We rent end-of-line equipment to food and feed packers, and need a four-axis palletizing robot arm on its own stand, with a gripper for cartons.
Each unit changes site several times a year and is run by people who are new to it.

1. Carry 110 kg, gripper included, at a reach of 2.4 m.
2. Swing through at least 300°, at 145°/s, and turn the load at 400°/s.
3. Fill a 1,200 × 800 mm pallet on the floor, its long side facing the robot 1.3 m from the swing axis, with closed cartons of 400 × 300 × 200 mm, to a stack top of 1,800 mm.
4. Hold a 20 kg carton at full speed, and return to a taught place within 1 mm.
5. Customers bring their own grippers: the tool flange is ISO 9409-1-160-6-M10.
6. Run from our cabinet: 400 V servo drives with peaks of 32 A for the swing, 27 A for each of two arm axes and 9 A for turning the load; 24 V, partly behind a key switch; air at 6 bar.
7. The feet stay within 1.0 × 1.0 m of floor.
8. Off its stand, the arm weighs at most 1,200 kg and lifts by crane in one piece.
9. Running into an end of travel at full speed may cost a cheap part, but not the machine.
10. A power or air failure drops nothing. With the drives off, a fitter can free each joint; a passer-by can't.
11. It works in dusty halls at up to 40 °C, with splashing water. Cables along the arm are safe from passing cartons.
12. We need 1,000 a year, at a middle price. The maker casts and machines iron; it can't grind gear teeth, and its boring head reaches 150 mm.

**Design reasoning**

**What the pallet asks of the arm**

The farthest carton's centre lies 1,950 mm out and 400 mm sideways, so 1,990 mm from the swing axis. The gripper hangs 273 mm below the flange.

I take a lower arm of 945 mm, an upper arm of 1,025, a shoulder 260 mm before the axis and a tool axis 220 mm beyond the wrist. With the arms kept within 65° of square to each other, the best reach is 260 + 945 sin 77° + 1,025 cos 12° + 220 = 2,403 mm.

The stand's height is then nearly forced. With the base on the floor, the far top corner, with the carton still 100 mm above its place, needs 2,260 mm from shoulder to wrist; the arms give 1,923. On a stand of 1,200 mm, the far bottom corner, on a pallet 150 mm high, needs the lower arm 104° from upright. At 800 mm it needs 79°, and the joint allows 85°.

**Keeping motors off the elbow**

A motor and reducer at the elbow would be the simplest drive. They weigh 69 kg and add 69 × 9.81 × 0.945 = 640 N m at the shoulder, and the rod that they replace gives back only about 100. So both arm drives sit on the shoulder line. The left one turns the lower arm; the right one turns a 400 mm crank, whose rod pulls the upper arm's 400 mm tail.

With the payload, wrist and upper arm at about 212 kg, the elbow's share at the shoulder is 212 × 9.81 × 0.945 = 1,970 N m. Links, rod and the lower arm itself bring it to an estimated 2,860. A 20 N m motor through 171:1 at 85% gives 2,910 continuously and 5,810 at peak. A balancing cylinder would ease this, but adds seals and a service item to a rental machine, so I leave it out for now; the 2% margin rests on an estimate and stays open. The upper arm needs about 1,620 N m from a drive of the same kind.

**A wrist that stays level without a motor**

Cartons stay flat, so a driven wrist would spend a motor on an angle that never changes. Two links and a triangle at the elbow hold it instead. The payload's moment is 110 × 9.81 × 0.22 = 237 N m. The wrist's horn stands 40° above level, which gives the upper link the same lever, 300 sin 20° = 103 mm, at both ends of the upper arm's travel (−20° and 120°). The lower link is bowed to pass the shoulder housing, and is 80 mm deep where the bow bends it.

**Swing, with the cables through the middle**

A motor on the swing axis would block the only sheltered way for cables. The motor therefore stands beside it and drives a hollow reducer through a 25-tooth pinion and a 115-tooth wheel, 163.8:1 in all. The cables rise through a 100 mm tube and lie loose for 960 mm, so that ±165° twists them gently.

Peak torque is 40 × 163.8 × 0.85 = 5,570 N m, which should bring the loaded arm to speed in about 0.57 s. The load turns on a 57:1 reducer with a 4.8 N m motor.

One millimetre at 2.4 m is 1.4 arc minutes, so all four reducers are cycloidal units with little lost motion. The shoulder and swing units are rated at 3,136 N m.

**Overruns by new operators**

A runaway swing brings 5,570 N m × 0.72 rad = 4.0 kJ. A 45 mm pin of soft S355 meets a lug on the base, 64 mm below its root, and bends at roughly 90 kN. One M10 screw releases it. At 262 mm radius that is 23.6 kN m, or 7.4 kN on each of the eight M24 anchor bolts. The arm axes meet polyurethane blocks, and two more blocks on the lower arm's back limit the angle between the arms.

**Iron, aluminium and the maker's machines**

At 1,000 a year, patterns pay for themselves. Base, frame, arms, crank, rod, links and triangle are sand-cast ductile iron, with 1.5° draft and 4 mm of machining stock. Aluminium arms of the same section would bend about 2.4 times as far. The wrist housing is cast A356, because its weight hangs at the arm's end.

The frame's reducer bores and the forks of lower arm and wrist are wider than the boring head reaches, so each is bored from both sides, with the table turned half round in between. The pinions are hobbed and case-hardened 16MnCr5 with unground flanks; the large wheel is bought ground. Shafts and journals are turned 42CrMo4. The stand is welded from 100 × 100 × 6 tube, and its four pads are milled afterwards.

**Picking cartons from above**

A clamp needs gaps between cartons on the pallet; suction doesn't. Thirty-two foam cells have 45,300 mm², which at 0.6 bar hold 2,720 N. At full speed I expect 7 m/s² upward and 18 sideways. With a friction of 0.6, a 20 kg carton needs 20 × (9.81 + 7 + 18/0.6) = 936 N. Each cell sucks through a 0.8 mm restrictor, so that open cells leak little.

**Cables, boards and brakes**

Power, signals and air enter at the base's rear. The wrist's cables and hose run inside both arms. A battery-backed board in the base counts motor turns. Four buttons in the frame's side release the brakes; they lie in 16 mm wells and work only with the cabinet's key turned.

**Building and servicing it**

The swing reducer goes into the frame, and the frame onto the base. The lower link is pinned to the frame. Lower arm and crank are then hung between the cheeks, before their reducers close them in. Then come the upper arm, rod, wrist, upper link and triangle, and last the gripper, harness and covers. Shims set the preload of the fork bearings, and split glands let the harness go in with its plugs on.

**Check against the brief**

1. Reach: met, 2,403 mm. Load: not shown, since holding 110 kg with the lower arm nearly level leaves only 2% of the lower arm's continuous torque, on an estimated moment, so that motor's heat is to be tested. First the moment must be worked out from weighed pieces; if it exceeds 2,910 N m, the arm needs the balancing cylinder.
2. Met: 330° of swing. The motors turn at 3,960 rpm for 145°/s and 3,800 for 400°/s, within their 4,500 and 4,200.
3. Met at all four extreme carton places, with the lower arm between −3° and 79° from upright and the upper arm between −4° and 85° below level.
4. Carton: met by calculation, with a factor of 2.9. The 1 mm is to be tested. The flange may tilt by about 0.2° with the arm folded back, or 1.8 mm at the suction face; how much of that is play must be worked out.
5. Met: 100 mm recess, six M10 on 160.
6. Met: 32, 27, 27 and 8.6 A. Brakes, board and gripper run on 24 V, the brake buttons through the key switch, and the ejector on 6 bar.
7. Met: 900 × 900 mm over the feet. Each new site needs sixteen M20 floor anchors, whose load is still to be calculated. The sockets overhang them by about 230 mm, at 0.9 m height.
8. Met: 925 kg is the budget. Adding up the pieces gives nearer 1,030, so the first arm must be weighed. The slings go to two eyes on the base and to two M16 eyebolts to DIN 580 in the frame's top. From a 700 mm spreader each eyebolt takes 3.2 kN, and may take 4.9 on a slant. The eyebolts travel in a box with each robot and are screwed in only for the lift: with the arm far forward, the lower link would meet a ring that was left standing crosswise. At work, plastic screws close their holes.
9. To be tested. In a rear overrun the triangle's hub comes to an estimated 300 MPa, close to the iron's yield of about 320, so it needs a stronger grade or a thicker hub before release. The tool axis has no stop: its rotary union lets it turn on, but a customer's gripper with cables of its own could wind them up, and needs a stop or a monitored limit added.
10. Power: met, since the shoulder brakes hold 40 × 171 = 6,840 N m and the ejector sucks without current. Air: a non-return valve keeps the vacuum; how long is to be tested. If that is too short to set a leaky carton down, the ejector needs an air reservoir. Freeing joints: met, but a freed arm sinks and must be slung first, as a sign below the buttons says.
11. Sealing and heat are to be tested. Cables: met along both arms, missed at the wrist, where a sleeved loop lies open. Before release it needs a flexible guard that bends with it, since a fixed one would stand in the upper arm's way. Its fit is to be tried over the whole travel, and its weight eats into the lower arm's 2%.
12. Not costed: castings and bought drives must first be priced at 1,000 a year. The base has heavy corners that may hide pores, so its first casting should be X-rayed.

The model below still lacks the guard at the wrist and the triangle's stronger hub.

design.py (build123d, millimetres) builds the pieces and their assembly, and ends with product, the parts list, where each made piece names the folder of its shop programs. Its other words: bodies: what moves as one, the first standing still; joins: how the copies of a body hold; joints: a tree, each at 0 in the pose drawn; loops: pins that close a linkage; couples: gears, screws, belts and cables; order: each copy with the way it comes from, and how far; show: about six seconds of the product at work; stands: false if it is held, hung or bolted down; mounted: what a wall, door or bench holds; yearly: how many are made in a year; spec: the ratings, loads, sizes and flows of such a product; drives: what moves each axis; tools: tool points with their payload; harnesses: wires and cables with their ends, holds and runs, cut to length. Part 1 of 5:

FILE: design.py
"""Four-axis palletizing robot, 110 kg at 2.4 m, on its pedestal, with a vacuum gripper."""

import math
from bisect import bisect
from collections import namedtuple
from functools import cache
from itertools import accumulate

from build123d import *


# Axes. Base, frame and wrist housing have x forward, y left and z up.
# Arms, crank, rod, triangle and links lie along x, with their pivots along z, to the robot's right.
AXIS_1, AXIS_2, AXIS_3, AXIS_4 = -24, 14, 38, 24
RANGE_1, RANGE_2, RANGE_3, RANGE_4 = (-165, 165), (-40, 85), (-20, 120), (-300, 300)
SHOULDER_X, SHOULDER_Z = 260, 742.5
LOWER_L, UPPER_L, CRANK_L = 945, 1025, 400
TOOL_X, TOOL_DROP = 220, 251.5
REAR_LEG, REAR_ANGLE = 280, 150
FRONT_LEG, FRONT_ANGLE = 300, 40
LINK_PLANE, TRIANGLE_PLANE = 160, 210

DRAFT, STOCK, LEAD_IN = 1.5, 4, 1
EDGE_BREAK = 0.3  # open edges of plates are chamfered or tumbled, those of castings fettled; all are drawn square
G18, G14 = 9.73, 13.16  # pipe threads G1/8 and G1/4
PITCH = {G18: 0.907, G14: 1.337, 3: 0.5, 4: 0.7, 5: 0.8, 6: 1, 8: 1.25, 10: 1.5, 12: 1.75, 16: 2, 20: 2.5, 24: 3}
CLEAR = {3: 3.4, 4: 4.5, 5: 5.5, 6: 6.6, 8: 9, 10: 11, 12: 13.5, 16: 17.5, 24: 28}
Locator = namedtuple("Locator", "d length shank shank_l land")  # locating pins to DIN 6321; land is what the relieved form C keeps of its round
DOWEL = Locator(10, 10, 6, 9, 2.5)  # a pilot centres each carrier and flange, and this relieved pin only clocks it

# Pedestal
PEDESTAL_W, PEDESTAL_PLATE, PEDESTAL_OPENING = 800, 30, 420  # the bottom plate comes out through the opening
PEDESTAL_H = 800
PAD_W, PAD_SKIM = 205, 2  # the corners under the robot's feet, milled in one plane after welding
TUBE, TUBE_WALL, TUBE_R, RAIL_HOLE = 100, 6, 12, 50
LEG_PITCH = 680
FOOT_W, FOOT_T, FOOT_PITCH, ANCHOR_D, LEVELLER_X, LOW_RAIL_Z = 220, 20, 160, 22, 85, 150

# Base
BASE_HALF, BASE_REAR, BASE_CORNER, BASE_H, BASE_WALL = 360, -647, 265, 172, 10
BASE_RELIEF, FOOT_TOP, BOLT_SEAT, BOLT_RECESS = 10, 60, 42, 56
BOLT_CIRCLE, BOLT_ANGLES = 800, [q + a for q in (45, 135, 225, 315) for a in (-7.5, 7.5)]
FOOT_DOWEL_ANGLES, FOOT_PIN = [45, 225], Locator(20, 15, 12, 15, 5)  # between the bolts of two feet
NECK_D, NECK_TOP, NECK_UNDER = 400, 228, 190
BOTTOM_OPENING, BOTTOM_PLATE_D, BOTTOM_CIRCLE = 350, 404, 378
RIB_R, RIB_ANGLES = 178, [0, 90, 270, *BOLT_ANGLES]  # full-height ribs from under the neck to each anchor bolt and to the walls
BULKHEAD_X, ENTRY_Z, ENTRY_T, WEEP_D = -326, 70, 17, 10  # the wall that shuts off the electrics, and the drain of the room before it
LID_X, LID_L, LID_W, LID_SEAT = -535, 170, 580, 182  # the lid's seat, a raised and milled rim
LID_T, LID_BEND, LID_SPAN, LID_EAVE, LID_SKIRT = 4, 5, 706, 30, 162  # the lid reaches out over the sockets, and down both sides of the box
LID_SCREW_COUNT, BREATHER_AT = 7, (-590, -10)  # along each long side of lid and connector plate; the drain in the electrical room's floor
PANEL_Z, PANEL_H, PANEL_W, PANEL_X, PANEL_T = 88, 124, 560, -640, 5
COVER_LAP, COVER_T, GASKET_T, GASKET_SET = 22, 3, 1.5, 1.3  # gaskets as cut, and as screwed down
LONG_GASKET_T, LONG_GASKET_SET = 3, 2.5  # those under the lid and the connector plate
STOP_R, STOP_D, STOP_L, STOP_SEAT = 262, 45, 150, 70  # the soft pin bends at 90 kN, takes up the 4 kJ of a runaway, and is then renewed
STOP_RECESS, STOP_LUG_TOP, STOP_LUG_W, STOP_RIB_T, STOP_RIB_H = STOP_L - 50, 262, 80, 14, 64
DRAIN_Z, DRAIN_R = 205, 120
MARK_D, MARK_DEPTH = 4, 1.5  # pairs of dimples that line up at zero, for setting the turn counters

# Axis 1: hollow cycloidal reducer, size 320C; heights are above the base's underside
WAIST_SEAT, WAIST_FLANGE, WAIST_FACE, WAIST_CASE_TOP, WAIST_INPUT_TOP = 223, 280, 310, 368, 390
WAIST_CARRIER_D, WAIST_CASE_D, WAIST_FLANGE_D, WAIST_BORE = 340, 380, 440, 138
WAIST_CARRIER_CIRCLE, WAIST_CASE_CIRCLE, GEAR_CIRCLE = 296, 412, 180
WAIST_PLAY = 0.2  # in the two milled pilots
WAIST_MODULE, WAIST_PINION_Z, WAIST_GEAR_Z, WAIST_UNIT_RATIO = 2.5, 25, 115, 35.61
GEAR_W, GEAR_WEB, GEAR_BORE, GEAR_RECESS = 22, 12, 156, 240
GUIDE_D, GUIDE_BORE, GUIDE_FLANGE_D, GUIDE_FLANGE_T, GUIDE_TOP = 110, 100, 170, 6, 442
GUIDE_SEAL_D, GUIDE_SEAL_W, GUIDE_CIRCLE, GUIDE_SPIGOT, GUIDE_O_RING = 130, 12, 152, 12, 133
MOUTH_D, MOUTH_SEAT, MOUTH_SUNK, MOUTH_H, MOUTH_BORE, MOUTH_R = 122, 118, 7, 15, 94, 8  # the collar over the tube, which turns with the cables
LINER_D, LINER_T, LINER_SEAT, LINER_BORE, LINER_R, LINER_CIRCLE = 152, 14, 104, 90, 12, 132  # the bell mouth under the tube
GLIDE_T = 1.5  # the sheet on which the harness's slack lies

# Frame
DRUM_R, DECK_Z, CHEEK_FOOT, CHAMBER_TOP = 228, 450, 425, 424
CHEEK_R, CHEEK_IN, CHEEK_RIGHT, CHEEK_LEFT, CHEEK_WALL = 199, 135, 222, 250, 12
CHEEK_SEAT, CHEEK_RECESS_D = 215, 330
CHEEK_PILOT_L, CHEEK_RELIEF_D = 36, 292  # a short pilot centres each reducer, and the bore behind it is cored clear
LINK_WAY_R, LINK_WAY_OUT = 162, 182  # the flat on the right cheek, over which the lower link passes while its buffer is squeezed
# Lifting: with axis 1 at 0, axis 2 at -40 and axis 3 at 25, the centre of gravity lies 75 before axis 1. Each end of a spreader of 700 takes one sling
# to an eyebolt DIN 580 M16 on a cheek (3.2 kN) and one to the base's eye on that side (1.9 kN). Blanking screws then replace the eyebolts
EYEBOLT_Y, EYEBOLT_R, EYEBOLT_SEAT = 202, 190, 36
HORN_IN, HORN_OUT = 190, 234
MOTOR_1_ANGLE, MOTOR_1_SEAT, MOTOR_1_BOSS_R = 122, 460, 116
MOTOR_1_ROOM_R = 82  # cored round the pinion
WINDOW_X, WINDOW_Z, WINDOW_R = (150, 250), 482, 27
KIT_X, KIT_Z, KIT_R, KIT_H, KIT_HOLES = 335, (490, 565), 16, 8, (520, 555)  # the pad for the user's equipment, on the left cheek
BOX_X, BOX_Z, BOX_L, BOX_H, BOX_FACE = 88, 566, 124, 92, 264
BOX_WALL, GUARD_T, GUARD_WELL = 8, 6, 16  # the closed room behind the brake buttons, and the guard before them
BRACKET_W, BRACKET_T, BRACKET_FOOT, BRACKET_LEG, BRACKET_EYE, BRACKET_HOLES = 40, 5, 72, 100, 85, (36, 60)
SHOULDER_BRACKET = (255, -10)

# End stops of axes 2 and 3, and of the angle between them: polyurethane blocks on steel plates.
# Squeezed by 16, a block of 80 x 50 takes up 700 J at 80 kN, as does the harder one of 50 x 50; axis 3 brings 590 J at most.
# The tall block takes up 1550 J in 29
BUFFER_L, BUFFER_W, BUFFER_H, BUFFER_PLATE, BUFFER_INSET = 80, 50, 53, 8, 12
TALL_BUFFER_W, TALL_BUFFER_H = 60, 90
BUFFER_R, OVERRUN = 180, 1.5  # at the end of the range 4 is left before the buffer, of which the two castings may take 3
SPREAD, SPREAD_OVERRUN = 65, 0.5  # the controller keeps axes 2 and 3 within SPREAD of each other
LOWER_STRIKERS, CRANK_STRIKERS, STRIKER_OUT = (47, -66), (53, -88), 131  # the way that their faces run, from the link's own direction
STRIKER_BEVEL_R, STRIKER_BEVEL = 195, 20  # the crank's second striker passes the lower arm's flank: from this radius on it falls back at this angle
LUG_L, BACK_RIB_T, BACK_RIB_Y = 60, 12, 22

# Axes 2, 3 and 4: solid cycloidal reducers, sizes 320E and 80E
Reducer = namedtuple("Reducer", "carrier_d carrier_h case_d case flange_d flange circle bolts bolt pinion gear gear_w seal")
BIG = Reducer(245, 106, 284, (18, 123), 325, (93, 118), 304, 16, 12, 16, 68, 12, 230)
SMALL = Reducer(160, 66, 190, (8, 72), 222, (38, 56), 206, 12, 8, 25, 35, 10, 100)
INPUT_MODULE, RING_PINS, PINION_SHIFT, BACKLASH = 1.5, 40, 0.3, 0.1
OUTPUT_FACE = CHEEK_SEAT - BIG.flange[0]
CARRIER_CIRCLE, CARRIER_ANGLES = 205, [q + a for q in (60, 180, 300) for a in (-16, 0, 16)]
CARRIER_DOWEL_R = 70
ADAPTOR_FLANGE, ADAPTOR_H, ADAPTOR_TOP_D, ADAPTOR_ROOM, ADAPTOR_PLUG_R = 14, 50, 254, 250, 108

# Servo motors; lengths are from the flange's face
Motor = namedtuple("Motor", "flange flange_r flange_t half diagonal length cover pilot circle bolt shaft shaft_l shank shank_l key screw gland gland_angle")
LARGE = Motor(172, 113, 16, 83, 89, 262, 20, 114.3, 200, 12, 35, 28, 20, 30, 6, 8, 14, 0)
SHORT = LARGE._replace(length=226)
LITTLE = Motor(126, 84, 11, 60, 64, 150, 14, 110, 145, 8, 25, 12, 16, 22, 5, 5, 12, 135)
CHAMBER_L, CHAMBER_WALL = 40, 12  # the motor's connection chamber
# Windings: at full speed motors 1 to 4 run at 3960, 3135, 3420 and 3800 rpm, and induce 299, 284, 310 and 322 V of the drive's 400
MOTOR_TORQUES, TORQUE_CONSTANTS = ((16, 40), (20, 40), (20, 40), (4.8, 12)), (1.25, 1.5, 1.5, 1.4)  # N m rated and peak, and N m an ampere
PINION_L = {"waist": 74, "shoulder": 63, "wrist": 50}

# Links: rows of x, y0, y1, z0, z1 and fullness
HUB_R, HUB_IN, HUB_OUT = 150, 76, 128
HUB_RECESS, HUB_FLOOR = 108, 104
EAR_IN, EAR_OUT, ARCH_X = 35, 70, 90
LOWER_ROWS = [(-110, -110, 110, -118, 72, 6), (20, -112, 108, -118, 72, 6), (170, -122, 72, -116, 74, 5.5), (270, -123, 64, -110, 106, 5),
              (480, -123, 60, -106, 111, 5), (640, -121, 62, -110, 113, 5), (800, -102, 72, -132, 132, 6), (900, -80, 77, -135, 135, 6), (1020, -75, 75, -135, 135, 6)]
# Toward the fork the room's corners grow rounder: the ears lead the waist's run-up into the back wall there
LOWER_ROOM = [(60, -100, 82, -66, 27, 5), (170, -112, 62, -90, 58, 5), (280, -114, 55, -99, 96, 5), (480, -114, 51, -97, 102, 5),
              (610, -112, 52, -98, 102, 5), (715, -72, 48, -92, 92, 3), (830, -22, 56, -72, 72, 3)]
LOWER_SLOT = (568, -34, 208, 72)  # x, y, length, width
LOWER_BACK_HOLES = [(438, 48, 50), (507, 48, 50)]  # x, length, width
FORK_IN, FORK_OUT, FORK_BOSS_D = 91, 140, 116
UPPER_ROWS = [(-456, -56, 56, -51, 51, 5), (-330, -40, 60, -54, 54, 5), (-220, -28, 116, -68, 68, 4.5), (-110, -40, 157, -78, 78, 4.5), (0, -58, 170, -82, 82, 5),
              (110, -28, 168, -81, 81, 5), (240, 6, 155, -78, 78, 5), (420, 3, 131, -74, 74, 5), (600, -8, 106, -70, 70, 5), (780, -20, 80, -68, 68, 5),
              (930, -42, 60, -72, 72, 5), (1079, -54, 54, -80, 80, 5)]
UPPER_ROOM = [(-235, 6, 92, -44, 44, 3.5), (-110, -30, 149, -70, 70, 4.5), (0, -49, 163, -75, 75, 5), (110, -20, 161, -74, 74, 5), (240, 13, 148, -71, 71, 5),
              (420, 10, 124, -67, 67, 5), (600, -1, 99, -63, 63, 5), (780, -13, 73, -61, 61, 5), (900, -30, 56, -60, 60, 5), (975, -40, 49, -44, 44, 5), (1045, -38, 38, -42, 42, 5)]
UPPER_SLOTS = [((8, 100), (178, 92), 23), ((592, 56), (666, 47), 22), ((836, 23), (908, 13), 21)]  # ends and radius
UPPER_TOP_HOLE, TAIL_HOLE_X, TAIL_HOLE_D, TAIL_BOSS_Y = (790, 112, 66), -195, 50, 142
UPPER_BELLY_HOLE = (880, 150, 70)
ELBOW_HUB_D, ELBOW_HALF, TIP_HUB_D, TIP_HALF = 134, 88, 92, 87
CRANK_ROWS = [(40, -90, 120, 82, 120, 4), (130, -40, 116, 80, 124, 4), (200, -13, 98, 52, 122, 4), (265, -19, 80, -36, 98, 4), (335, -46, 62, -52, 62, 5), (390, -55, 56, -51, 51, 5), (456, -56, 56, -51, 51, 5)]
CRANK_ROOM = [(205, 1, 72, 68, 98, 3), (265, -1, 62, 2, 78, 3.5), (315, -16, 50, -22, 48, 4), (362, -16, 42, -22, 22, 4)]
ROD_ROWS = [(20, -42, 42, -25, 25, 4), (110, -33, 33, -25, 25, 3.5), (470, -32, 32, -25, 25, 3), (835, -33, 33, -25, 25, 3.5), (925, -42, 42, -25, 25, 4)]
ROD_EYE_D, ROD_HALF, ROD_FORK_IN, ROD_FORK_OUT, ROD_BOSS_D = 100, 29, 32, 54, 80
CRANK_ROOT_R, TAIL_ROOT_R = 12, 5  # fillets at the roots of the ears that hold the rod
# The lower link is deep in the plane of its bow, where its own pull and thrust bend it
LOWER_LINK_ROWS = [(12, -24, 36, -18, 18, 4), (110, 27, 97, -18, 18, 4), (215, 54, 134, -18, 18, 5), (730, 54, 134, -18, 18, 5), (835, 27, 97, -18, 18, 4), (933, -24, 36, -18, 18, 4)]
# The upper link rises by 10 where it passes the triangle's hub while the buffer of axis 3 is squeezed
UPPER_LINK_ROWS = [(14, -31, 31, -22, 22, 3), (90, -17, 23, -20, 20, 2.3), (290, -10, 30, -20, 20, 2.1), (760, -19, 21, -20, 20, 2.1), (935, -20, 20, -20, 20, 2.3), (1011, -31, 31, -22, 22, 3)]
LINK_COLLAR_X, LINK_COLLAR_D, LINK_COLLAR_W = 820, 49, 16
LINK_EYE_D, LINK_HALF = 80, 28
TRIANGLE_HUB_D, TRIANGLE_HUB, TRIANGLE_BOSS_D, TRIANGLE_BAR, TRIANGLE_BAR_T = 116, (-53, 25), 80, 50, 38  # the links pull beside the bars and bend them

# Pivots. Tapered roller bearings to ISO 355: bore, outside
Bearing = namedtuple("Bearing", "bore d w")
B32006, B32008, B32012, B6016 = Bearing(30, 55, 17), Bearing(40, 68, 19), Bearing(60, 95, 23), Bearing(80, 125, 22)
LAND, SEAL_W, ELBOW_SEAL_W = 2, 7, 8  # half the shoulder between two cups, and the lip seals
ELBOW_INNER_SEAL, TIP_INNER_SEAL, SHIM_T = 85, 62, 1  # seals toward the hollow arm, and the shim packs that set the forks' bearings
# The wrist's sleeves stay 0.045 tight at least in the aluminium, enough for 110 C; that fit closes their bores by 0.03 at most
WRIST_PRESS, SLEEVE_PLAY, WRIST_SLEEVE_PLAY, SHAFT_SHIM_BORE = 0.07, 0.02, 0.05, 28
LINK_NUT_H, TRIANGLE_NUT_H, END_COVER_W = 10.5, 14, 10
PRESS, SLIP, LIGHT_PRESS, STUB_PRESS, PIN_PRESS = 0.04, 0.04, 0.02, 0.03, 0.07  # cups, sleeves and journals are also held endwise; the pins only by their fit
PIN_D, PIN_HEAD_D, PIN_HEAD_T, PIN_SEAT = 40, 52, 5, 70
SLEEVE_D, RETAINER_D, RETAINER_T = 50, 64, 8
JOURNAL_D, JOURNAL_SHOULDER, JOURNAL_END, JOURNAL_FLOOR, JOURNAL_POCKET = 75, 79, 155, 110, 40
TIE_ROD_HALF, SPACER_L, ELBOW_SPACER_D = 135, 12, 30
CAP_D, CAP_H, CAP_WALL = 104, 18, 2.5
CAP_BEAD, CAP_BEAD_Z, CAP_GAP = 0.9, 1.4, 0.2  # snaps behind the ring nut before its rim meets the ear
CAP_GATE_W, CAP_GATE_SUNK = 8, 0.6  # the pocket in the rim that keeps the gate's vestige off the ear

# Wrist
WRIST_IN, WRIST_OUT, WRIST_EAR_SEAT = 90, 131, 127
RING_R, RING_TOP, RING_REAR, CUP_R, MOTOR_4_SEAT = 138, -96, 88, 87, -112
COLLAR_FOOT_R, COLLAR_R, COLLAR_TOP = 116, 97, -60
WRIST_ROOF, WRIST_BOSS_H, HORN_GAP = MOTOR_4_SEAT - 17, 8, 3  # bosses keep the motor screws out of the oil
DISC_D, DISC_H, DISC_RECESS, DISC_CIRCLE = 200, 38, 5, 126
DISC_DRAIN_ANGLE, DISC_DRAIN_Z = 22, 20
SUMP_D, SUMP_FLOOR = 60, 16  # the lowest place of the wrist's oil
TOOL_CIRCLE, TOOL_PILOT, TOOL_PILOT_DEPTH = 160, 100, 8  # ISO 9409-1-160-6-M10
WRIST_OUTPUT_Z = DISC_H - DISC_RECESS - TOOL_DROP
WRIST_FACE = WRIST_OUTPUT_Z + SMALL.flange[1]
FORK_SCREW_Z, FORK_W, FORK_T, HOSE_CLAMP_Z = (-112, -134), 40, 6, -175  # the rotary union's torque arm, which also holds its hose and cable

# Gripper
COLUMN_D, COLUMN_L, COLUMN_FLANGE_D, COLUMN_FLANGE_T, COLUMN_CIRCLE, COLUMN_PILOT = 80, 125, 190, 12, 56, 20
UNION_D, UNION_W, UNION_TOP, UNION_SLEEVE, UNION_COLLAR, UNION_COLLAR_W = 120, 50, 16, 100, 110, 24
INLET_DEPTH, OUTLET_DEPTH, UNION_PORT_Y, STAY_D = 34, 79, 29, 10
DECK_L, DECK_W, DECK_T = 316, 236, 10
POST_FLATS, POST_L, POST_PITCH = 13, 85, (280, 200)
CHAMBER_PLATE = (330, 250, 36)
ZONE_L, ZONE_W, ZONE_DEPTH, ZONE_PITCH = 256, 42, 24, 50  # four vacuum zones
# Each cell sucks through a restrictor, so that an open one leaks only 4.8 l/min: a carton of 250 leaves 8 open and keeps 0.57 bar on the others
SUCTION_T, FOAM_T, NOZZLE_D, NOZZLE_PITCH, NOZZLE_WELL = 6, 10, 0.8, 35, (3, 3.5)
# 32 cells hold 2720 N at 0.6 bar of vacuum. With a factor of 2 and a friction of 0.6 that is a carton of 25 kg at the robot's
# full speed (7 m/s2 up, 18 sideways), of 45 kg at 5 and 9 m/s2, and the 94 kg that the gripper leaves of the rating at 1.5 m/s2.
# A smaller carton is rated by the cells that it covers, 0.7 kg each at full speed
CELL_L, CELL_W, CELL_WEB = 32, 46, 6
HOOD_T = 3
HOOD_GAP = 128  # the legs must clear the ram of the press brake
EJECTOR_AT, EJECTOR_SIZE = (104, 0), (80, 56, 72)
SENSE_AT, SENSE_X = (16, 19), 50  # the vacuum switch's own port, and where it taps the third zone
VALVE_AT, VALVE_SIZE, VALVE_PITCH = (-90, -104), (72, 26, 24), 16

# Boards and sockets. Each board lies in a closed room of its casting, behind gaskets and a sealed cable entry
BOARD_L, BOARD_W, BOARD_T, BOARD_INSET = 110, 130, 1.6, 5
TRAY_AT, TRAY_L, TRAY_W, TRAY_T, STANDOFF_H = (-535, 140), 120, 230, 2, 10
BRAKE_BOARD_L, BRAKE_BOARD_W, BUTTON_PITCH, BUTTON_D = 84, 52, 20, 12
POWER_Y, SIGNAL_Y, AIR_Y = -190, 190, -60
POWER_CUTOUT, POWER_PITCH, SIGNAL_D, AIR_D = (86, 36), (103, 32), 25, 16  # heavy-duty housing 16 B, M23 and M16 bulkheads
MOTOR_AMPS, BRAKE_AMPS = [round(rated / k, 1) for (rated, _), k in zip(MOTOR_TORQUES, TORQUE_CONSTANTS)], (0.8, 0.8, 0.8, 0.5)
CLAMP_PITCH, CLAMP_STAND, CLAMP_GRIP = 28, 48, 9
LOWER_CLAMPS = [(330, -34, 93), (690, -10, 86)]  # x, y and the pad inside the right wall
UPPER_CLAMPS = [(232, 88, 66), (716, 40, 57)]


# ---------------------------------------------------------------- places


def polar(r, angle):
    return Vector(r * math.cos(math.radians(angle)), r * math.sin(math.radians(angle)))


def circle_of(d, angles, z=0, start=0):
    """Places on a pitch circle: at the angles given, or so many at even steps."""
    angles = [start + 360 * k / angles for k in range(angles)] if isinstance(angles, int) else angles
    return [Pos(polar(d / 2, a) + Vector(0, 0, z)) for a in angles]


def corners_of(length, width, z=0):
    return [Pos(a * length / 2, b * width / 2, z) for a, b in ((1, 1), (-1, 1), (-1, -1), (1, -1))]


def rim_of(length, width, count):
    """Screws along the two long sides of a cover."""
    return [Pos((length - COVER_LAP) * (k / (count - 1) - 0.5), s * (width - COVER_LAP) / 2) for s in (1, -1) for k in range(count)[::s]]


FLIP, SIDEWAYS = Rot(180, 0, 0), Rot(90, 0, 0)


def under(places):
    return [p * FLIP for p in places]


def on(frame, places):
    return [frame * p for p in places]


def lifted(places, z):
    return [p * Pos(0, 0, z) for p in places]


def buffer_screws(length, z=0):
    return [Pos(0, s * (length / 2 - BUFFER_INSET), z) for s in (1, -1)]


def both_sides(frame, z):
    """Two places on a pivot, each looking outward."""
    return [frame * Pos(0, 0, z), frame * FLIP * Pos(0, 0, z)]


# ---------------------------------------------------------------- shapes


def outline(corners):
    """A face inside corners (x, y) or (x, y, radius)."""
    points, arcs = [Vector(c[0], c[1]) for c in corners], []
    for k, (corner, p) in enumerate(zip(corners, points)):
        back, ahead = (points[k - 1] - p).normalized(), (points[(k + 1) % len(points)] - p).normalized()
        if len(corner) > 2 and corner[2]:
            half = math.radians(back.get_angle(ahead)) / 2
            leg, rise = corner[2] / math.tan(half), corner[2] / math.sin(half) - corner[2]
            arcs.append((p + back * leg, p + (back + ahead).normalized() * rise, p + ahead * leg))
        else:
            arcs.append((p,))
    return joined(arcs)


def joined(arcs):
    edges = []
    for arc, after in zip(arcs, arcs[1:] + arcs[:1]):
        edges += [Edge.make_three_point_arc(*arc)] if len(arc) == 3 else []
        edges.append(Edge.make_line(arc[-1], after[0]))
    return Face(Wire(edges))


def belt(circles, inset=0):
    """A face inside the tangents round circles (x, y, radius), taken anticlockwise; a negative radius is a hollow corner."""
    return joined(belt_arcs(circles, inset))


def belt_arcs(circles, inset=0):
    discs, normals, arcs = [(Vector(x, y), r - inset) for x, y, r in circles], [], []
    for (a, ra), (b, rb) in zip(discs, discs[1:] + discs[:1]):
        normals.append(math.degrees(math.atan2((b - a).Y, (b - a).X) - math.acos((ra - rb) / (b - a).length)))
    for k, (centre, r) in enumerate(discs):
        sweep = (normals[k] - normals[k - 1]) % 360 - 360 * (r < 0)
        arcs.append([centre + polar(r, normals[k - 1] + sweep * f) for f in (0, 0.5, 1)])
    return arcs


def box_corners(x0, x1, y0, y1, r):
    return [(x0 + r, y0 + r, r), (x1 - r, y0 + r, r), (x1 - r, y1 - r, r), (x0 + r, y1 - r, r)]


def centred(length, width, r, x=0, y=0):
    return box_corners(x - length / 2, x + length / 2, y - width / 2, y + width / 2, r)


def pad(circles, z0, z1, edge=0, draft=DRAFT, at=Pos()):
    """A cast pad that rises from z0 to z1 with draft, its far edge rounded."""
    inset = abs(z1 - z0) * math.tan(math.radians(draft))
    solid = Solid.make_loft([Pos(0, 0, z) * belt(circles, i).outer_wire() for z, i in ((z0, 0), (z1, inset))], ruled=True)
    if edge:
        solid = solid.fillet(edge, [e for e in solid.edges() if abs(e.center().Z - z1) < 0.001])
    return at * solid


def slab(circles, z0, z1, edge=0, at=Pos()):
    """Two pads back to back on the parting at z = 0."""
    return at * pad(circles, 0, z0, edge).fuse(pad(circles, 0, z1, edge))


def turned(profile, at=Pos()):
    """A solid of revolution about z from corners (radius, z) or (radius, z, fillet)."""
    return at * Solid.revolve(SIDEWAYS * outline(profile), 360, Axis.Z)


def drum(d, z0, z1, edge=0, at=Pos()):
    """A round cast boss with draft from the parting at z = 0, or from its nearer end."""
    widest, slope = min(max(0, z0), z1), math.tan(math.radians(DRAFT))
    ends = [(d / 2 - abs(z - widest) * slope, z, edge * (z != widest)) for z in (z0, z1)]
    return turned([(0, z0), ends[0], *[(d / 2, 0)] * (z0 < 0 < z1), ends[1], (0, z1)], at)


def rod(d, z0, z1, at=Pos()):
    return at * Solid.make_cylinder(d / 2, z1 - z0, Plane((0, 0, z0)))


def prism(face, z0, z1, at=Pos()):
    return at * Solid.extrude(Pos(0, 0, z0) * face, (0, 0, z1 - z0))


def oblong(length, width, r):
    return belt(box_corners(-length / 2, length / 2, -width / 2, width / 2, r))


def octagon(half, diagonal, r):
    """The corners of a motor's section."""
    flat, short = half - r, (diagonal - r) * math.sqrt(2) - (half - r)
    return [(a * x, a * y, r) for a in (1, -1) for x, y in ((flat, -short), (flat, short), (short, flat), (-short, flat))]


def oval_print(x, length, width, y0, y1):
    """An oval core that lies along y in the parting."""
    oval = Face(Wire([Edge.make_ellipse(length / 2, width / 2)]))
    return prism(oval, -y1 - 1, -y0 + 1, Pos(x, 0) * SIDEWAYS) & slab(box_corners(x - length, x + length, y0, y1, 5), -width, width)


def gear_outline(module, teeth, shift=0):
    """Involute teeth of 20 degrees, the first on +x."""
    pitch, pressure = module * teeth / 2, math.radians(20)
    base, tip, root = pitch * math.cos(pressure), pitch + module * (1 + shift), pitch - module * (1.25 - shift)
    thick = (module * (math.pi / 2 + 2 * shift * math.tan(pressure)) - BACKLASH) / (2 * pitch)
    involute = lambda a: math.tan(a) - a
    half = lambda r: math.degrees(thick + involute(pressure) - involute(math.acos(min(base / r, 1))))
    flank, edges = [root + (tip - root) * k / 5 for k in range(6)], []
    for middle in (360 * k / teeth for k in range(teeth)):
        up, down = ([polar(r, middle + s * half(r)) for r in flank[::-s]] for s in (-1, 1))
        edges += [Edge.make_spline(up), Edge.make_three_point_arc(up[-1], polar(tip, middle), down[0]), Edge.make_spline(down),
                  Edge.make_line(down[-1], polar(root, middle + 360 / teeth - half(root)))]
    return Face(Wire(edges))


# ---------------------------------------------------------------- lofted links


def section(x, y0, y1, z0, z1, n, mid, slope):
    """The outline across x. n: 2 is an ellipse, 6 nearly square. Both halves lean in from the parting at mid."""
    y, half, edges = (y0 + y1) / 2, (y1 - y0) / 2, []
    for high in (z1 - mid, z0 - mid):
        lean = min(slope * abs(high), 0.6 * half)
        turns = [k * math.pi / 400 for k in range(401)]
        rise = [abs(math.sin(t)) ** (2 / n) if 0 < k < 400 else 0 for k, t in enumerate(turns)]
        fine = [(y + (half - lean * r) * math.copysign(abs(math.cos(t)) ** (2 / n), math.cos(t)), mid + high * r) for t, r in zip(turns, rise)]
        run = [0, *accumulate(math.dist(a, b) for a, b in zip(fine, fine[1:]))]
        spots = [(bisect(run, s := run[-1] * k / 16) - 1, s) for k in range(1, 16)]
        between = [[a + (b - a) * (s - run[i]) / (run[i + 1] - run[i]) for a, b in zip(fine[i], fine[i + 1])] for i, s in spots]
        ways = [Vector(0, -lean, way * high).normalized() * (run[-1] / 16) for way in (1, -1)]
        edges.append(Edge.make_spline([Vector(x, *p) for p in (fine[0], *between, fine[-1])], ways, parameters=list(range(17)), scale=False))
    return Wire(edges)


def barrel(row, depth, about):
    """Rows that close an end round a pivot along y or z."""
    x, y0, y1, z0, z1, n = row
    y, rows = (y0 + y1) / 2, []
    for f in (0.12, 0.2, 0.3, 0.4, 0.5, 0.6, 0.7, 0.8, 0.87, 0.93, 0.97, 0.99, 1):
        narrow = 1 - (1 - f) ** 4 * 0.3
        fy, fz = (narrow, f) if about == "y" else (f, narrow)
        rows.append((x + depth * (1 - math.sqrt(1 - f * f)), y + (y0 - y) * fy, y + (y1 - y) * fy, z0 * fz, z1 * fz, n))
    return rows


def even(rows, count):
    """Rows at even steps, on curves that pass through the given ones and never overshoot them."""
    steps = [math.hypot(b[0] - a[0], 2 * max(abs(v - u) for u, v in zip(a[1:5], b[1:5]))) for a, b in zip(rows, rows[1:])]
    rates = [[(v - u) / h for u, v in zip(a, b)] for a, b, h in zip(rows, rows[1:], steps)]
    slopes = [rates[0], *([2 * p * q / (p + q) if p * q > 0 else 0 for p, q in zip(a, b)] for a, b in zip(rates, rates[1:])), rates[-1]]
    out = []
    for i in range(count):
        s, k = i * sum(steps) / (count - 1), 0
        while k < len(steps) - 1 and s > steps[k]:
            s, k = s - steps[k], k + 1
        t, h = s / steps[k], steps[k]
        out.append([(1 + 2 * t) * (1 - t) ** 2 * a + t * (1 - t) ** 2 * h * p + t * t * (3 - 2 * t) * b + t * t * (t - 1) * h * q
                    for a, b, p, q in zip(rows[k], rows[k + 1], slopes[k], slopes[k + 1])])
    return out


def body(rows, start=0, end=0, about="z", count=24):
    """A smooth solid along x through rows, parted at z = 0; start and end are the radii of its barrels."""
    rows = even([*(barrel(rows[0], start, about) if start else rows[:1]), *rows[1:-1], *(barrel(rows[-1], -end, about)[::-1] if end else rows[-1:])], count)
    near = [(rows[max(k - 1, 0)], rows[min(k + 1, count - 1)]) for k in range(count)]
    steep = [min(math.hypot(1, max(abs(b[1] - a[1]), abs(b[2] - a[2])) / (b[0] - a[0])), 4) for a, b in near]
    return Solid.make_loft([section(*r, 0, math.tan(math.radians(DRAFT)) * s) for r, s in zip(rows, steep)])


# ---------------------------------------------------------------- machined features
# Each place is the mouth of a feature, with z pointing out of the metal.

Holes = namedtuple("Holes", "kind d depth places through head", defaults=(False, None))


def tapped(d, depth, places, through=False):
    return Holes("tap", d, depth, places, through)


def drilled(d, depth, places, head=None, through=True):
    """head: the diameter and depth of a counterbore."""
    return Holes("drill", d, depth, places, through, head)


def reamed(d, depth, places, through=False):
    return Holes("ream", d, depth, places, through)


def dowel_seat(places):
    return reamed(DOWEL.shank, DOWEL.shank_l + 1, places)


def bored(d, depth, places, through=False):
    """A fitted seat with a lead-in."""
    return Holes("bore", d, depth, places, through)


def milled(d, depth, places, through=False):
    return Holes("mill", d, depth, places, through)


def faced(d, places, stock=STOCK + 1):
    """A round face, milled down to the place."""
    return Holes("face", d, stock, lifted(places, stock))


def zero_marks(places):
    return drilled(MARK_D, MARK_DEPTH + 0.5, lifted(places, 0.5), through=False)


def pilot_depth(holes):
    return holes.depth + (3 * PITCH[holes.d] if holes.kind == "tap" else 2 * (holes.kind == "ream"))


def cutters(table):
    """What the features of a table take away."""
    out = []
    for h in table.values():
        r = h.d / 2
        side = [(r + LEAD_IN, 0), (r, -LEAD_IN)] if h.kind == "bore" else [(r, 0)]
        if h.head:
            side = [(h.head[0] / 2, 0), (h.head[0] / 2, -h.head[1]), (r, -h.head[1])]
        floor = [(r, -h.depth), (0, -h.depth)]
        if h.kind in ("tap", "ream", "drill") and not h.through:
            core, deep = r - {"tap": PITCH.get(h.d, 0) / 2, "ream": 0.1, "drill": 0}[h.kind], pilot_depth(h)
            floor = [(r, -h.depth), *[(core, -h.depth), (core, -deep)] * (core < r), (0, -deep - core * math.tan(math.radians(20)))]
        tool = turned([(0, 0), *side, *floor])
        out += [p * tool for p in h.places]
    return out


def threads(table):
    return [thread(h.d, p, 0, -h.depth) for h in table.values() if h.kind == "tap" for p in h.places]


def thread(d, place, z0, z1, male=False, pitch=None):
    return {"male": male, "d": d, "pitch": pitch or PITCH[d], "from": point(place, 0, 0, z0), "to": point(place, 0, 0, z1)}


def point(frame, x=0, y=0, z=0):
    return [round(v, 3) for v in (frame * Pos(x, y, z)).position]


def way(frame, x=0, y=0, z=1):
    return [round(v, 6) for v in (frame * Pos(x, y, z)).position - frame.position]


# ---------------------------------------------------------------- base

BASE_PLAN = [(BASE_REAR + 30, 30 - 340, 30), (-300, 60 - BASE_HALF, 60), (BASE_CORNER - 25, 60 - BASE_HALF, 60), (BASE_HALF - 60, 25 - BASE_CORNER, 60)]
BASE_PLAN += [(x, -y, r) for x, y, r in BASE_PLAN[::-1]]
FRONT_POCKET = [(232, 300, 28), (300, 232, 28), (460, 232, 28), (460, 460, 28), (232, 460, 28)]
REAR_POCKET = [(-232, 300, 28), (-232, 460, 28), (-330, 460, 28), (-330, 232, 28), (-300, 232, 28)]
POCKETS = [p if s > 0 else [(x, -y, r) for x, y, r in p[::-1]] for p in (FRONT_POCKET, REAR_POCKET) for s in (1, -1)]
DRAIN_NOTCH, NOTCH_FLOOR, POCKET_SLOPE = box_corners(250, 460, -50, 50, 24), 75, 15
LIFT_LUG_X, LIFT_LUG_Y, LIFT_LUG_TOP, LIFT_EYE_Z = (-436, -398), (222, 330), 226, 198
PANEL = Pos(PANEL_X, 0, PANEL_Z) * Rot(0, -90, 0) * Rot(0, 0, 90)
LID = Pos(LID_X, 0, LID_SEAT) * Rot(0, 0, 90)
LID_SCREWS, PANEL_SCREWS = rim_of(LID_W, LID_L, LID_SCREW_COUNT) + circle_of(LID_W - COVER_LAP, 2), rim_of(PANEL_W, PANEL_H, LID_SCREW_COUNT)
LID_RIM = (LID_W + 4, LID_L + 4, 12)
PANEL_SEAT_W, PANEL_SEAT_H, PANEL_RUN_OUT = PANEL_W + 4, PANEL_H + 4, 40  # the connector plate's milled seat runs out round at both ends
BREATHER = Pos(*BREATHER_AT, BASE_RELIEF) * FLIP
TRAY = Pos(*TRAY_AT, BASE_RELIEF + BASE_WALL)
TRAY_SCREWS = corners_of(TRAY_L - 24, TRAY_W - 40)
ENTRY, EARTH_POINT = Pos(BULKHEAD_X, 0, ENTRY_Z) * Rot(0, -90, 0) * Rot(0, 0, 90), Pos(-500, -250, BASE_RELIEF + BASE_WALL)
FEED_CLAMP = Pos(-465, -85, BASE_RELIEF + BASE_WALL) * Rot(0, 0, 65)
WAIST_DOWEL, DRAIN = Pos(0, DRAIN_R, WAIST_SEAT), Pos(NECK_D / 2 - 3, 0, DRAIN_Z) * Rot(0, 90, 0)

GUIDE_SCREWS, BOTTOM_SCREWS = circle_of(GUIDE_CIRCLE, 4, WAIST_SEAT, 45), circle_of(BOTTOM_CIRCLE, 6, 0, 15)

BASE_CUTS = {
    "neck": faced(NECK_D + 4, [Pos(0, 0, NECK_TOP)]),
    "reducer seat": bored(WAIST_CARRIER_D + WAIST_PLAY, NECK_TOP - WAIST_SEAT, [Pos(0, 0, NECK_TOP)]),
    "tube seat": milled(GUIDE_FLANGE_D + 0.2, GUIDE_FLANGE_T, [Pos(0, 0, WAIST_SEAT)]),
    "tube screws": tapped(5, 13, lifted(GUIDE_SCREWS, -GUIDE_FLANGE_T)),
    "liner face": faced(LINER_D + 4, under([Pos(0, 0, NECK_UNDER)])),
    "liner seat": milled(LINER_SEAT, WAIST_SEAT - GUIDE_FLANGE_T - NECK_UNDER, under([Pos(0, 0, NECK_UNDER)]), True),
    "liner screws": tapped(5, 13, under(circle_of(LINER_CIRCLE, 4, NECK_UNDER))),
    "breather": tapped(G14, BASE_WALL, [BREATHER], True),
    "zero mark": zero_marks([Pos(20 - STOP_R, 0, STOP_LUG_TOP)]),
    "bolt recesses": milled(BOLT_RECESS, FOOT_TOP - BOLT_SEAT + 20, circle_of(BOLT_CIRCLE, BOLT_ANGLES, FOOT_TOP + 20)),
    "bolt holes": milled(CLEAR[24], BOLT_SEAT, circle_of(BOLT_CIRCLE, BOLT_ANGLES, BOLT_SEAT), True),
    "carrier screws": drilled(CLEAR[16], WAIST_SEAT - NECK_UNDER + 2, under(circle_of(WAIST_CARRIER_CIRCLE, 12, NECK_UNDER - 2, 15)), (28, 2)),
    "carrier dowel": dowel_seat([WAIST_DOWEL]),
    "foot dowels": reamed(FOOT_PIN.d, FOOT_PIN.length + 1, under(circle_of(BOLT_CIRCLE, FOOT_DOWEL_ANGLES))),
    "oil way": drilled(10, WAIST_SEAT - DRAIN_Z, [Pos(DRAIN_R, 0, WAIST_SEAT)], through=False),
    "drain way": drilled(10, DRAIN.position.X - DRAIN_R + 4, [DRAIN], through=False),
    "drain plug": tapped(G14, 14, [DRAIN]),
    "lifting eyes": drilled(25, 42, [Pos(LIFT_LUG_X[1] + 2, s * sum(LIFT_LUG_Y) / 2, LIFT_EYE_Z) * Rot(0, 90, 0) for s in (1, -1)]),
    "lid screws": tapped(6, 12, on(LID, LID_SCREWS)),
    "panel screws": tapped(6, 16, on(PANEL, PANEL_SCREWS), True),
    "bottom screws": tapped(6, BASE_WALL, under(lifted(BOTTOM_SCREWS, BASE_RELIEF)), True),
    "floor screws": tapped(6, BASE_WALL, under(lifted([*on(TRAY, TRAY_SCREWS), EARTH_POINT], -BASE_WALL)), True),
    "clamp": tapped(8, BASE_WALL, under(lifted([FEED_CLAMP], -BASE_WALL)), True),
    "entry screws": tapped(4, BASE_WALL, on(ENTRY, corners_of(*POWER_PITCH)), True),
}


def pocket(circles, floor, grown=0):
    """A cast pocket that widens upward, with a filleted floor."""
    top = BASE_H + 20
    spread = (top - floor) * math.tan(math.radians(POCKET_SLOPE)) + grown
    return pad([(x, y, r + spread) for x, y, r in circles], top, BASE_RELIEF if grown else floor, 0 if grown else 8, POCKET_SLOPE)


@cache
def base_skin():
    with BuildPart() as skin:
        add(pad(BASE_PLAN, BASE_RELIEF, BASE_H, 12))
        add([pad(p, BASE_RELIEF, -STOCK, draft=5) & pad(BASE_PLAN, BASE_RELIEF, -STOCK, draft=5) for p in POCKETS])
        add([*(pocket(p, FOOT_TOP) for p in POCKETS), pocket(DRAIN_NOTCH, NOTCH_FLOOR)], mode=Mode.SUBTRACT)
        r = NECK_D / 2
        add(turned([(0, BASE_H - 2), (r + 20, BASE_H - 2), (r + 1, BASE_H + 1, 14), (r - 1, NECK_TOP + STOCK), (0, NECK_TOP + STOCK)]))
        add([pad(box_corners(*LIFT_LUG_X, *sorted(s * y for y in LIFT_LUG_Y), 12), BASE_H - 2, LIFT_LUG_TOP, 8) for s in (1, -1)])
        add(pad(box_corners(-STOP_R - 28, -STOP_R + 34, -STOP_LUG_W / 2, STOP_LUG_W / 2, 12), BASE_H - 2, STOP_LUG_TOP, 6))  # stop lug of axis 1
        add(pad(centred(*LID_RIM), BASE_H - 2 - LID_SEAT, STOCK, at=LID))
    return skin.part


@cache
def base_core():
    floor, roof = BASE_RELIEF + BASE_WALL, BASE_H - BASE_WALL
    with BuildPart() as core:
        add(pad([(max(x, PANEL_X + 32), y, r - BASE_WALL) for x, y, r in BASE_PLAN], floor, roof, 6))
        add([*(pocket(p, FOOT_TOP, BASE_WALL) for p in POCKETS), pocket(DRAIN_NOTCH, NOTCH_FLOOR, BASE_WALL)], mode=Mode.SUBTRACT)
        rib = belt(box_corners(RIB_R, BOLT_CIRCLE / 2, -BASE_WALL / 2, BASE_WALL / 2, 4))
        add([prism(rib, 0, BASE_H, Rot(0, 0, a)) for a in RIB_ANGLES], mode=Mode.SUBTRACT)
        add(prism(oblong(STOP_RIB_T, 2 * BASE_CORNER, 4), roof - STOP_RIB_H, BASE_H, Pos(-STOP_R - 8, 0)), mode=Mode.SUBTRACT)
        add(prism(oblong(2 * BASE_CORNER, 2 * BASE_H, 4) - oblong(*POWER_CUTOUT, 6), -BASE_WALL, 0, ENTRY), mode=Mode.SUBTRACT)
        add(drum(BOTTOM_OPENING, 0, NECK_UNDER - 2 - roof, 8, Pos(0, 0, roof)))
        add(drum(GUIDE_BORE + 2, roof, NECK_TOP + 50))
        add(drum(BOTTOM_OPENING, -50, BASE_WALL, at=Pos(0, 0, BASE_RELIEF)))
        add(pad(box_corners(COVER_LAP - LID_W / 2, LID_W / 2 - COVER_LAP, COVER_LAP - LID_L / 2, LID_L / 2 - COVER_LAP, 14), roof - LID_SEAT, 30, at=LID))
        add(prism(oblong(PANEL_W - 2 * COVER_LAP, PANEL_H - 2 * COVER_LAP, 12), -30, 20, PANEL))
        add(prism(oblong(PANEL_SEAT_W + 16, PANEL_SEAT_H + 6, 4), STOCK - 1, 20, PANEL))
    return core.part


def make_base():
    with BuildPart() as base:
        add(base_skin())
        add(base_core(), mode=Mode.SUBTRACT)
        split(bisect_by=Plane.XY)
        with Locations((DRAIN.position.X, 0, DRAIN_Z - 12)):
            Box(20, 100, 50, align=(Align.MIN, Align.CENTER, Align.MIN), mode=Mode.SUBTRACT)
        ends = [(PANEL_X - PANEL_RUN_OUT, s * PANEL_SEAT_W / 2, PANEL_RUN_OUT) for s in (1, -1)]
        add([prism(oblong(*LID_RIM), 0, 2 * STOCK, LID), prism(belt(ends), PANEL_Z - PANEL_SEAT_H / 2, PANEL_Z + PANEL_SEAT_H / 2)], mode=Mode.SUBTRACT)  # gasket seats
        add(cutters(BASE_CUTS), mode=Mode.SUBTRACT)
    return base.part


# ---------------------------------------------------------------- frame

MOTOR_1 = Pos(polar(WAIST_MODULE * (WAIST_PINION_Z + WAIST_GEAR_Z) / 2, MOTOR_1_ANGLE))
SHOULDER_AT = SIDEWAYS * Pos(SHOULDER_X, SHOULDER_Z)
HORN = Vector(SHOULDER_X, SHOULDER_Z) + polar(REAR_LEG, REAR_ANGLE)
RIGHT_CHEEK = [(0, CHEEK_FOOT + 42, 45), (335, CHEEK_FOOT + 42, 45), (SHOULDER_X, SHOULDER_Z, CHEEK_R), (0, 770, 45)]
LEFT_CHEEK = [(56, CHEEK_FOOT + 42, 45), (335, CHEEK_FOOT + 42, 45), (SHOULDER_X, SHOULDER_Z, CHEEK_R), (56, 600, 45)]
HORN_PLATE = [(-2, 490, 36), (40, 490, 30), (150, 860, 30), (HORN.X, HORN.Y, 44), (-2, 790, 36)]

ROOM_FRONT = [(335, 466, 26), (378, 560, 14), (SHOULDER_X, SHOULDER_Z, -184)]
RIGHT_ROOM, LEFT_ROOM = [(0, 466, 26), *ROOM_FRONT, (68, 820, 16), (2, 770, 30)], [(54, 466, 22), *ROOM_FRONT, (66, 692, 13), (52, 600, 22)]
BOX = Pos(BOX_X, BOX_FACE, BOX_Z) * Rot(-90, 0, 0)
BOX_SCREWS, BOX_RIM = corners_of(BOX_L - 16, BOX_H - 16), (BOX_L + 8, BOX_H + 8, 13)
EYEBOLTS = [Pos(SHOULDER_X, s * EYEBOLT_Y, SHOULDER_Z + EYEBOLT_R) for s in (1, -1)]
ARM_BRACKET = Pos(*SHOULDER_BRACKET, DECK_Z) * Rot(0, 0, -90)
DECK_CLAMPS = [Pos(95, 0, DECK_Z), Pos(200, -105, DECK_Z) * Rot(0, 0, -90), Pos(200, 105, DECK_Z) * Rot(0, 0, 90)]
CHEEK_PORT, BOX_PORT, GROMMET_D = Pos(16, 216, 500) * Rot(0, -90, 0), Pos(BOX_X + 22, CHEEK_IN, BOX_Z - 11) * SIDEWAYS, 25

# Where a striker meets its buffer; way is that of its turning, side that of the cheek; radial, axial and high are the buffer's sizes
Stop = namedtuple("Stop", "angle way side radial axial high")
STOPS = [Stop(90 - RANGE_2[0] + OVERRUN + LOWER_STRIKERS[0], 1, -1, TALL_BUFFER_W, BUFFER_L, TALL_BUFFER_H),
         Stop(90 - RANGE_2[1] - OVERRUN + LOWER_STRIKERS[1], -1, -1, TALL_BUFFER_W, BUFFER_L, TALL_BUFFER_H),
         Stop(180 - RANGE_3[0] + OVERRUN + CRANK_STRIKERS[0], 1, 1, BUFFER_L, BUFFER_W, BUFFER_H),
         Stop(180 - RANGE_3[1] - OVERRUN + CRANK_STRIKERS[1], -1, 1, BUFFER_W, BUFFER_W, BUFFER_H)]
STOP_IN = BUFFER_R - BUFFER_W / 2


def buffer_seat(s):
    middle = Pos(STOP_IN + s.radial / 2, s.way * BUFFER_H, s.side * (CHEEK_IN - 1 - s.axial / 2))
    return SHOULDER_AT * Rot(0, 0, s.angle) * middle * Rot(90 * s.way, 0, 0) * Rot(0, 0, 90 * (s.radial > s.axial))


def stop_lug(s):
    """A buttress behind the buffer, which follows the cheek's solid ring."""
    corners = [(STOP_IN - 4, 0, 3), (STOP_IN + s.radial + 3, 0, 3), (STOP_IN + s.radial - 6, LUG_L / 2, 12), (STOP_IN - 10, LUG_L + 8, 12), (STOP_IN - 42, LUG_L - 4, 6)]
    face = outline([(x, s.way * (BUFFER_H + y), r) for x, y, r in corners[::s.way]])
    return prism(face, *sorted(s.side * z for z in (CHEEK_IN - 1 - s.axial, CHEEK_IN + 6)), SHOULDER_AT * Rot(0, 0, s.angle))


STOP_SEATS = [buffer_seat(s) for s in STOPS]
STOP_SCREWS = [seat * p for seat, s in zip(STOP_SEATS, STOPS) for p in buffer_screws(max(s.radial, s.axial))]


def motor_screws(motor, z=0):
    return circle_of(motor.circle, 4, z, 45)


def case_screws(reducer, z=0):
    return circle_of(reducer.circle, reducer.bolts, z, 180 / reducer.bolts)


FRAME_CUTS = {
    "waist face": faced(2 * (STOP_R + 45), under([Pos(0, 0, WAIST_FACE)])),
    "waist bore": bored(WAIST_CASE_D + WAIST_PLAY, WAIST_CASE_TOP + 2 - WAIST_FACE, under([Pos(0, 0, WAIST_FACE)])),
    "waist screws": tapped(12, 24, under(circle_of(WAIST_CASE_CIRCLE, 16, WAIST_FACE, 11.25))),
    "stop pin seat": bored(STOP_D, STOP_SEAT, under([Pos(STOP_R, 0, WAIST_FACE)])),
    "stop pin screw": tapped(10, 24, under([Pos(STOP_R, 0, WAIST_FACE + STOP_SEAT)])),
    "seal seat": bored(GUIDE_SEAL_D, GUIDE_SEAL_W + 2, under([Pos(0, 0, CHAMBER_TOP)])),
    "motor pilot": bored(LARGE.pilot, 10, [MOTOR_1 * Pos(0, 0, MOTOR_1_SEAT)]),
    "motor screws": tapped(12, 22, on(MOTOR_1, motor_screws(LARGE, MOTOR_1_SEAT))),
    "oil filler": tapped(G14, DECK_Z - CHAMBER_TOP, [Pos(-110, -60, DECK_Z)], True),
    "collar seat": milled(MOUTH_SEAT, DECK_Z - CHAMBER_TOP - GUIDE_SEAL_W - 2, under([Pos(0, 0, CHAMBER_TOP + GUIDE_SEAL_W + 2)]), True),
    "bracket screws": tapped(6, 14, [ARM_BRACKET * Pos(x, 0) for x in BRACKET_HOLES]),
    "clamps": tapped(8, 13, DECK_CLAMPS),
    "cable port": drilled(GROMMET_D, 26, [CHEEK_PORT]),
    "brake cable port": drilled(GROMMET_D, CHEEK_WALL, [BOX_PORT]),
    "reducer seats": faced(CHEEK_RECESS_D, both_sides(SHOULDER_AT, CHEEK_SEAT), 9),
    "reducer bores": bored(BIG.case_d, CHEEK_PILOT_L, both_sides(SHOULDER_AT, CHEEK_SEAT), True),
    "reducer screws": tapped(12, 26, [p for seat in both_sides(SHOULDER_AT, CHEEK_SEAT) for p in on(seat, case_screws(BIG))]),
    "pin seat": faced(PIN_HEAD_D + 4, [SIDEWAYS * Pos(HORN.X, HORN.Y, LINK_PLANE + PIN_SEAT)]),
    "pin bore": bored(PIN_D, LINK_PLANE + PIN_SEAT - HORN_IN, [SIDEWAYS * Pos(HORN.X, HORN.Y, LINK_PLANE + PIN_SEAT)], True),
    "buffer screws": tapped(8, 14, STOP_SCREWS),
    "zero marks": zero_marks([Pos(-DRUM_R - 4, 0, WAIST_FACE + 8) * Rot(0, -90, 0), *under(both_sides(SHOULDER_AT * Pos(HUB_R + 10, 0), CHEEK_IN))]),
    "cover screws": tapped(5, 12, on(BOX, BOX_SCREWS)),
    "equipment holes": tapped(8, 12, [Pos(KIT_X, CHEEK_LEFT + KIT_H, z) * Rot(-90, 0, 0) for z in KIT_HOLES]),
    "eyebolt seats": faced(EYEBOLT_SEAT, EYEBOLTS),
    "eyebolts": tapped(16, 27, EYEBOLTS),
}


@cache
def frame_skin():
    low, r = WAIST_FACE - STOCK, MOTOR_1_BOSS_R
    with BuildPart() as skin:
        add(pad(RIGHT_CHEEK, 0, CHEEK_RIGHT, 24, at=SIDEWAYS))
        add(pad(LEFT_CHEEK, 0, -CHEEK_LEFT, 18, at=SIDEWAYS))
        add(pad(HORN_PLATE, HORN_IN, HORN_OUT, 12, at=SIDEWAYS))
        add(pad(centred(*BOX_RIM), -36, STOCK, 2, at=BOX))
        add(pad([(KIT_X, z, KIT_R) for z in KIT_Z], 2 - CHEEK_LEFT, -CHEEK_LEFT - KIT_H, 3, at=SIDEWAYS))
        add(pad(centred(EYEBOLT_SEAT + 20, 32, 6, 0, EYEBOLT_R - 12), LINK_WAY_OUT - 2, CHEEK_RIGHT + 4, 2, at=SHOULDER_AT))  # boss of the right eyebolt
        add(pad(box_corners(-CHEEK_R, CHEEK_R, LINK_WAY_R, CHEEK_R + 30, 10), CHEEK_IN - 5, LINK_WAY_OUT, 4, at=SHOULDER_AT), mode=Mode.SUBTRACT)
        add([drum(CHEEK_RECESS_D + 4, -60, 0, at=seat * Pos(0, 0, 60 + STOCK)) for seat in both_sides(SHOULDER_AT, CHEEK_SEAT)], mode=Mode.SUBTRACT)
        add(prism(outline([(-CHEEK_IN, DECK_Z, 14), (CHEEK_IN, DECK_Z, 14), (CHEEK_IN, 1000), (-CHEEK_IN, 1000)]), -300, 600, Plane.YZ.location), mode=Mode.SUBTRACT)
        add(turned([(0, low), (DRUM_R + 4, low), (DRUM_R + 4, 368, 8), (DRUM_R - 6, 380, 8), (DRUM_R - 6, 404, 8), (DRUM_R, 412, 8), (DRUM_R, DECK_Z, 12), (0, DECK_Z)]))
        add(turned([(0, 372), (r - 26, 372, 14), (r, 398, 14), (r, DECK_Z - 2, 6), (0, DECK_Z - 2)], MOTOR_1))
        add(prism(oblong(LARGE.flange + 2, LARGE.flange + 2, 24), DECK_Z - 20, MOTOR_1_SEAT + STOCK, MOTOR_1))
        add(pad([(STOP_R - 60, 0, 50), (STOP_R, 0, 42)], low, CHEEK_FOOT + 5, draft=5))  # boss of the stop pin
        add([stop_lug(s) for s in STOPS])
    return skin.part
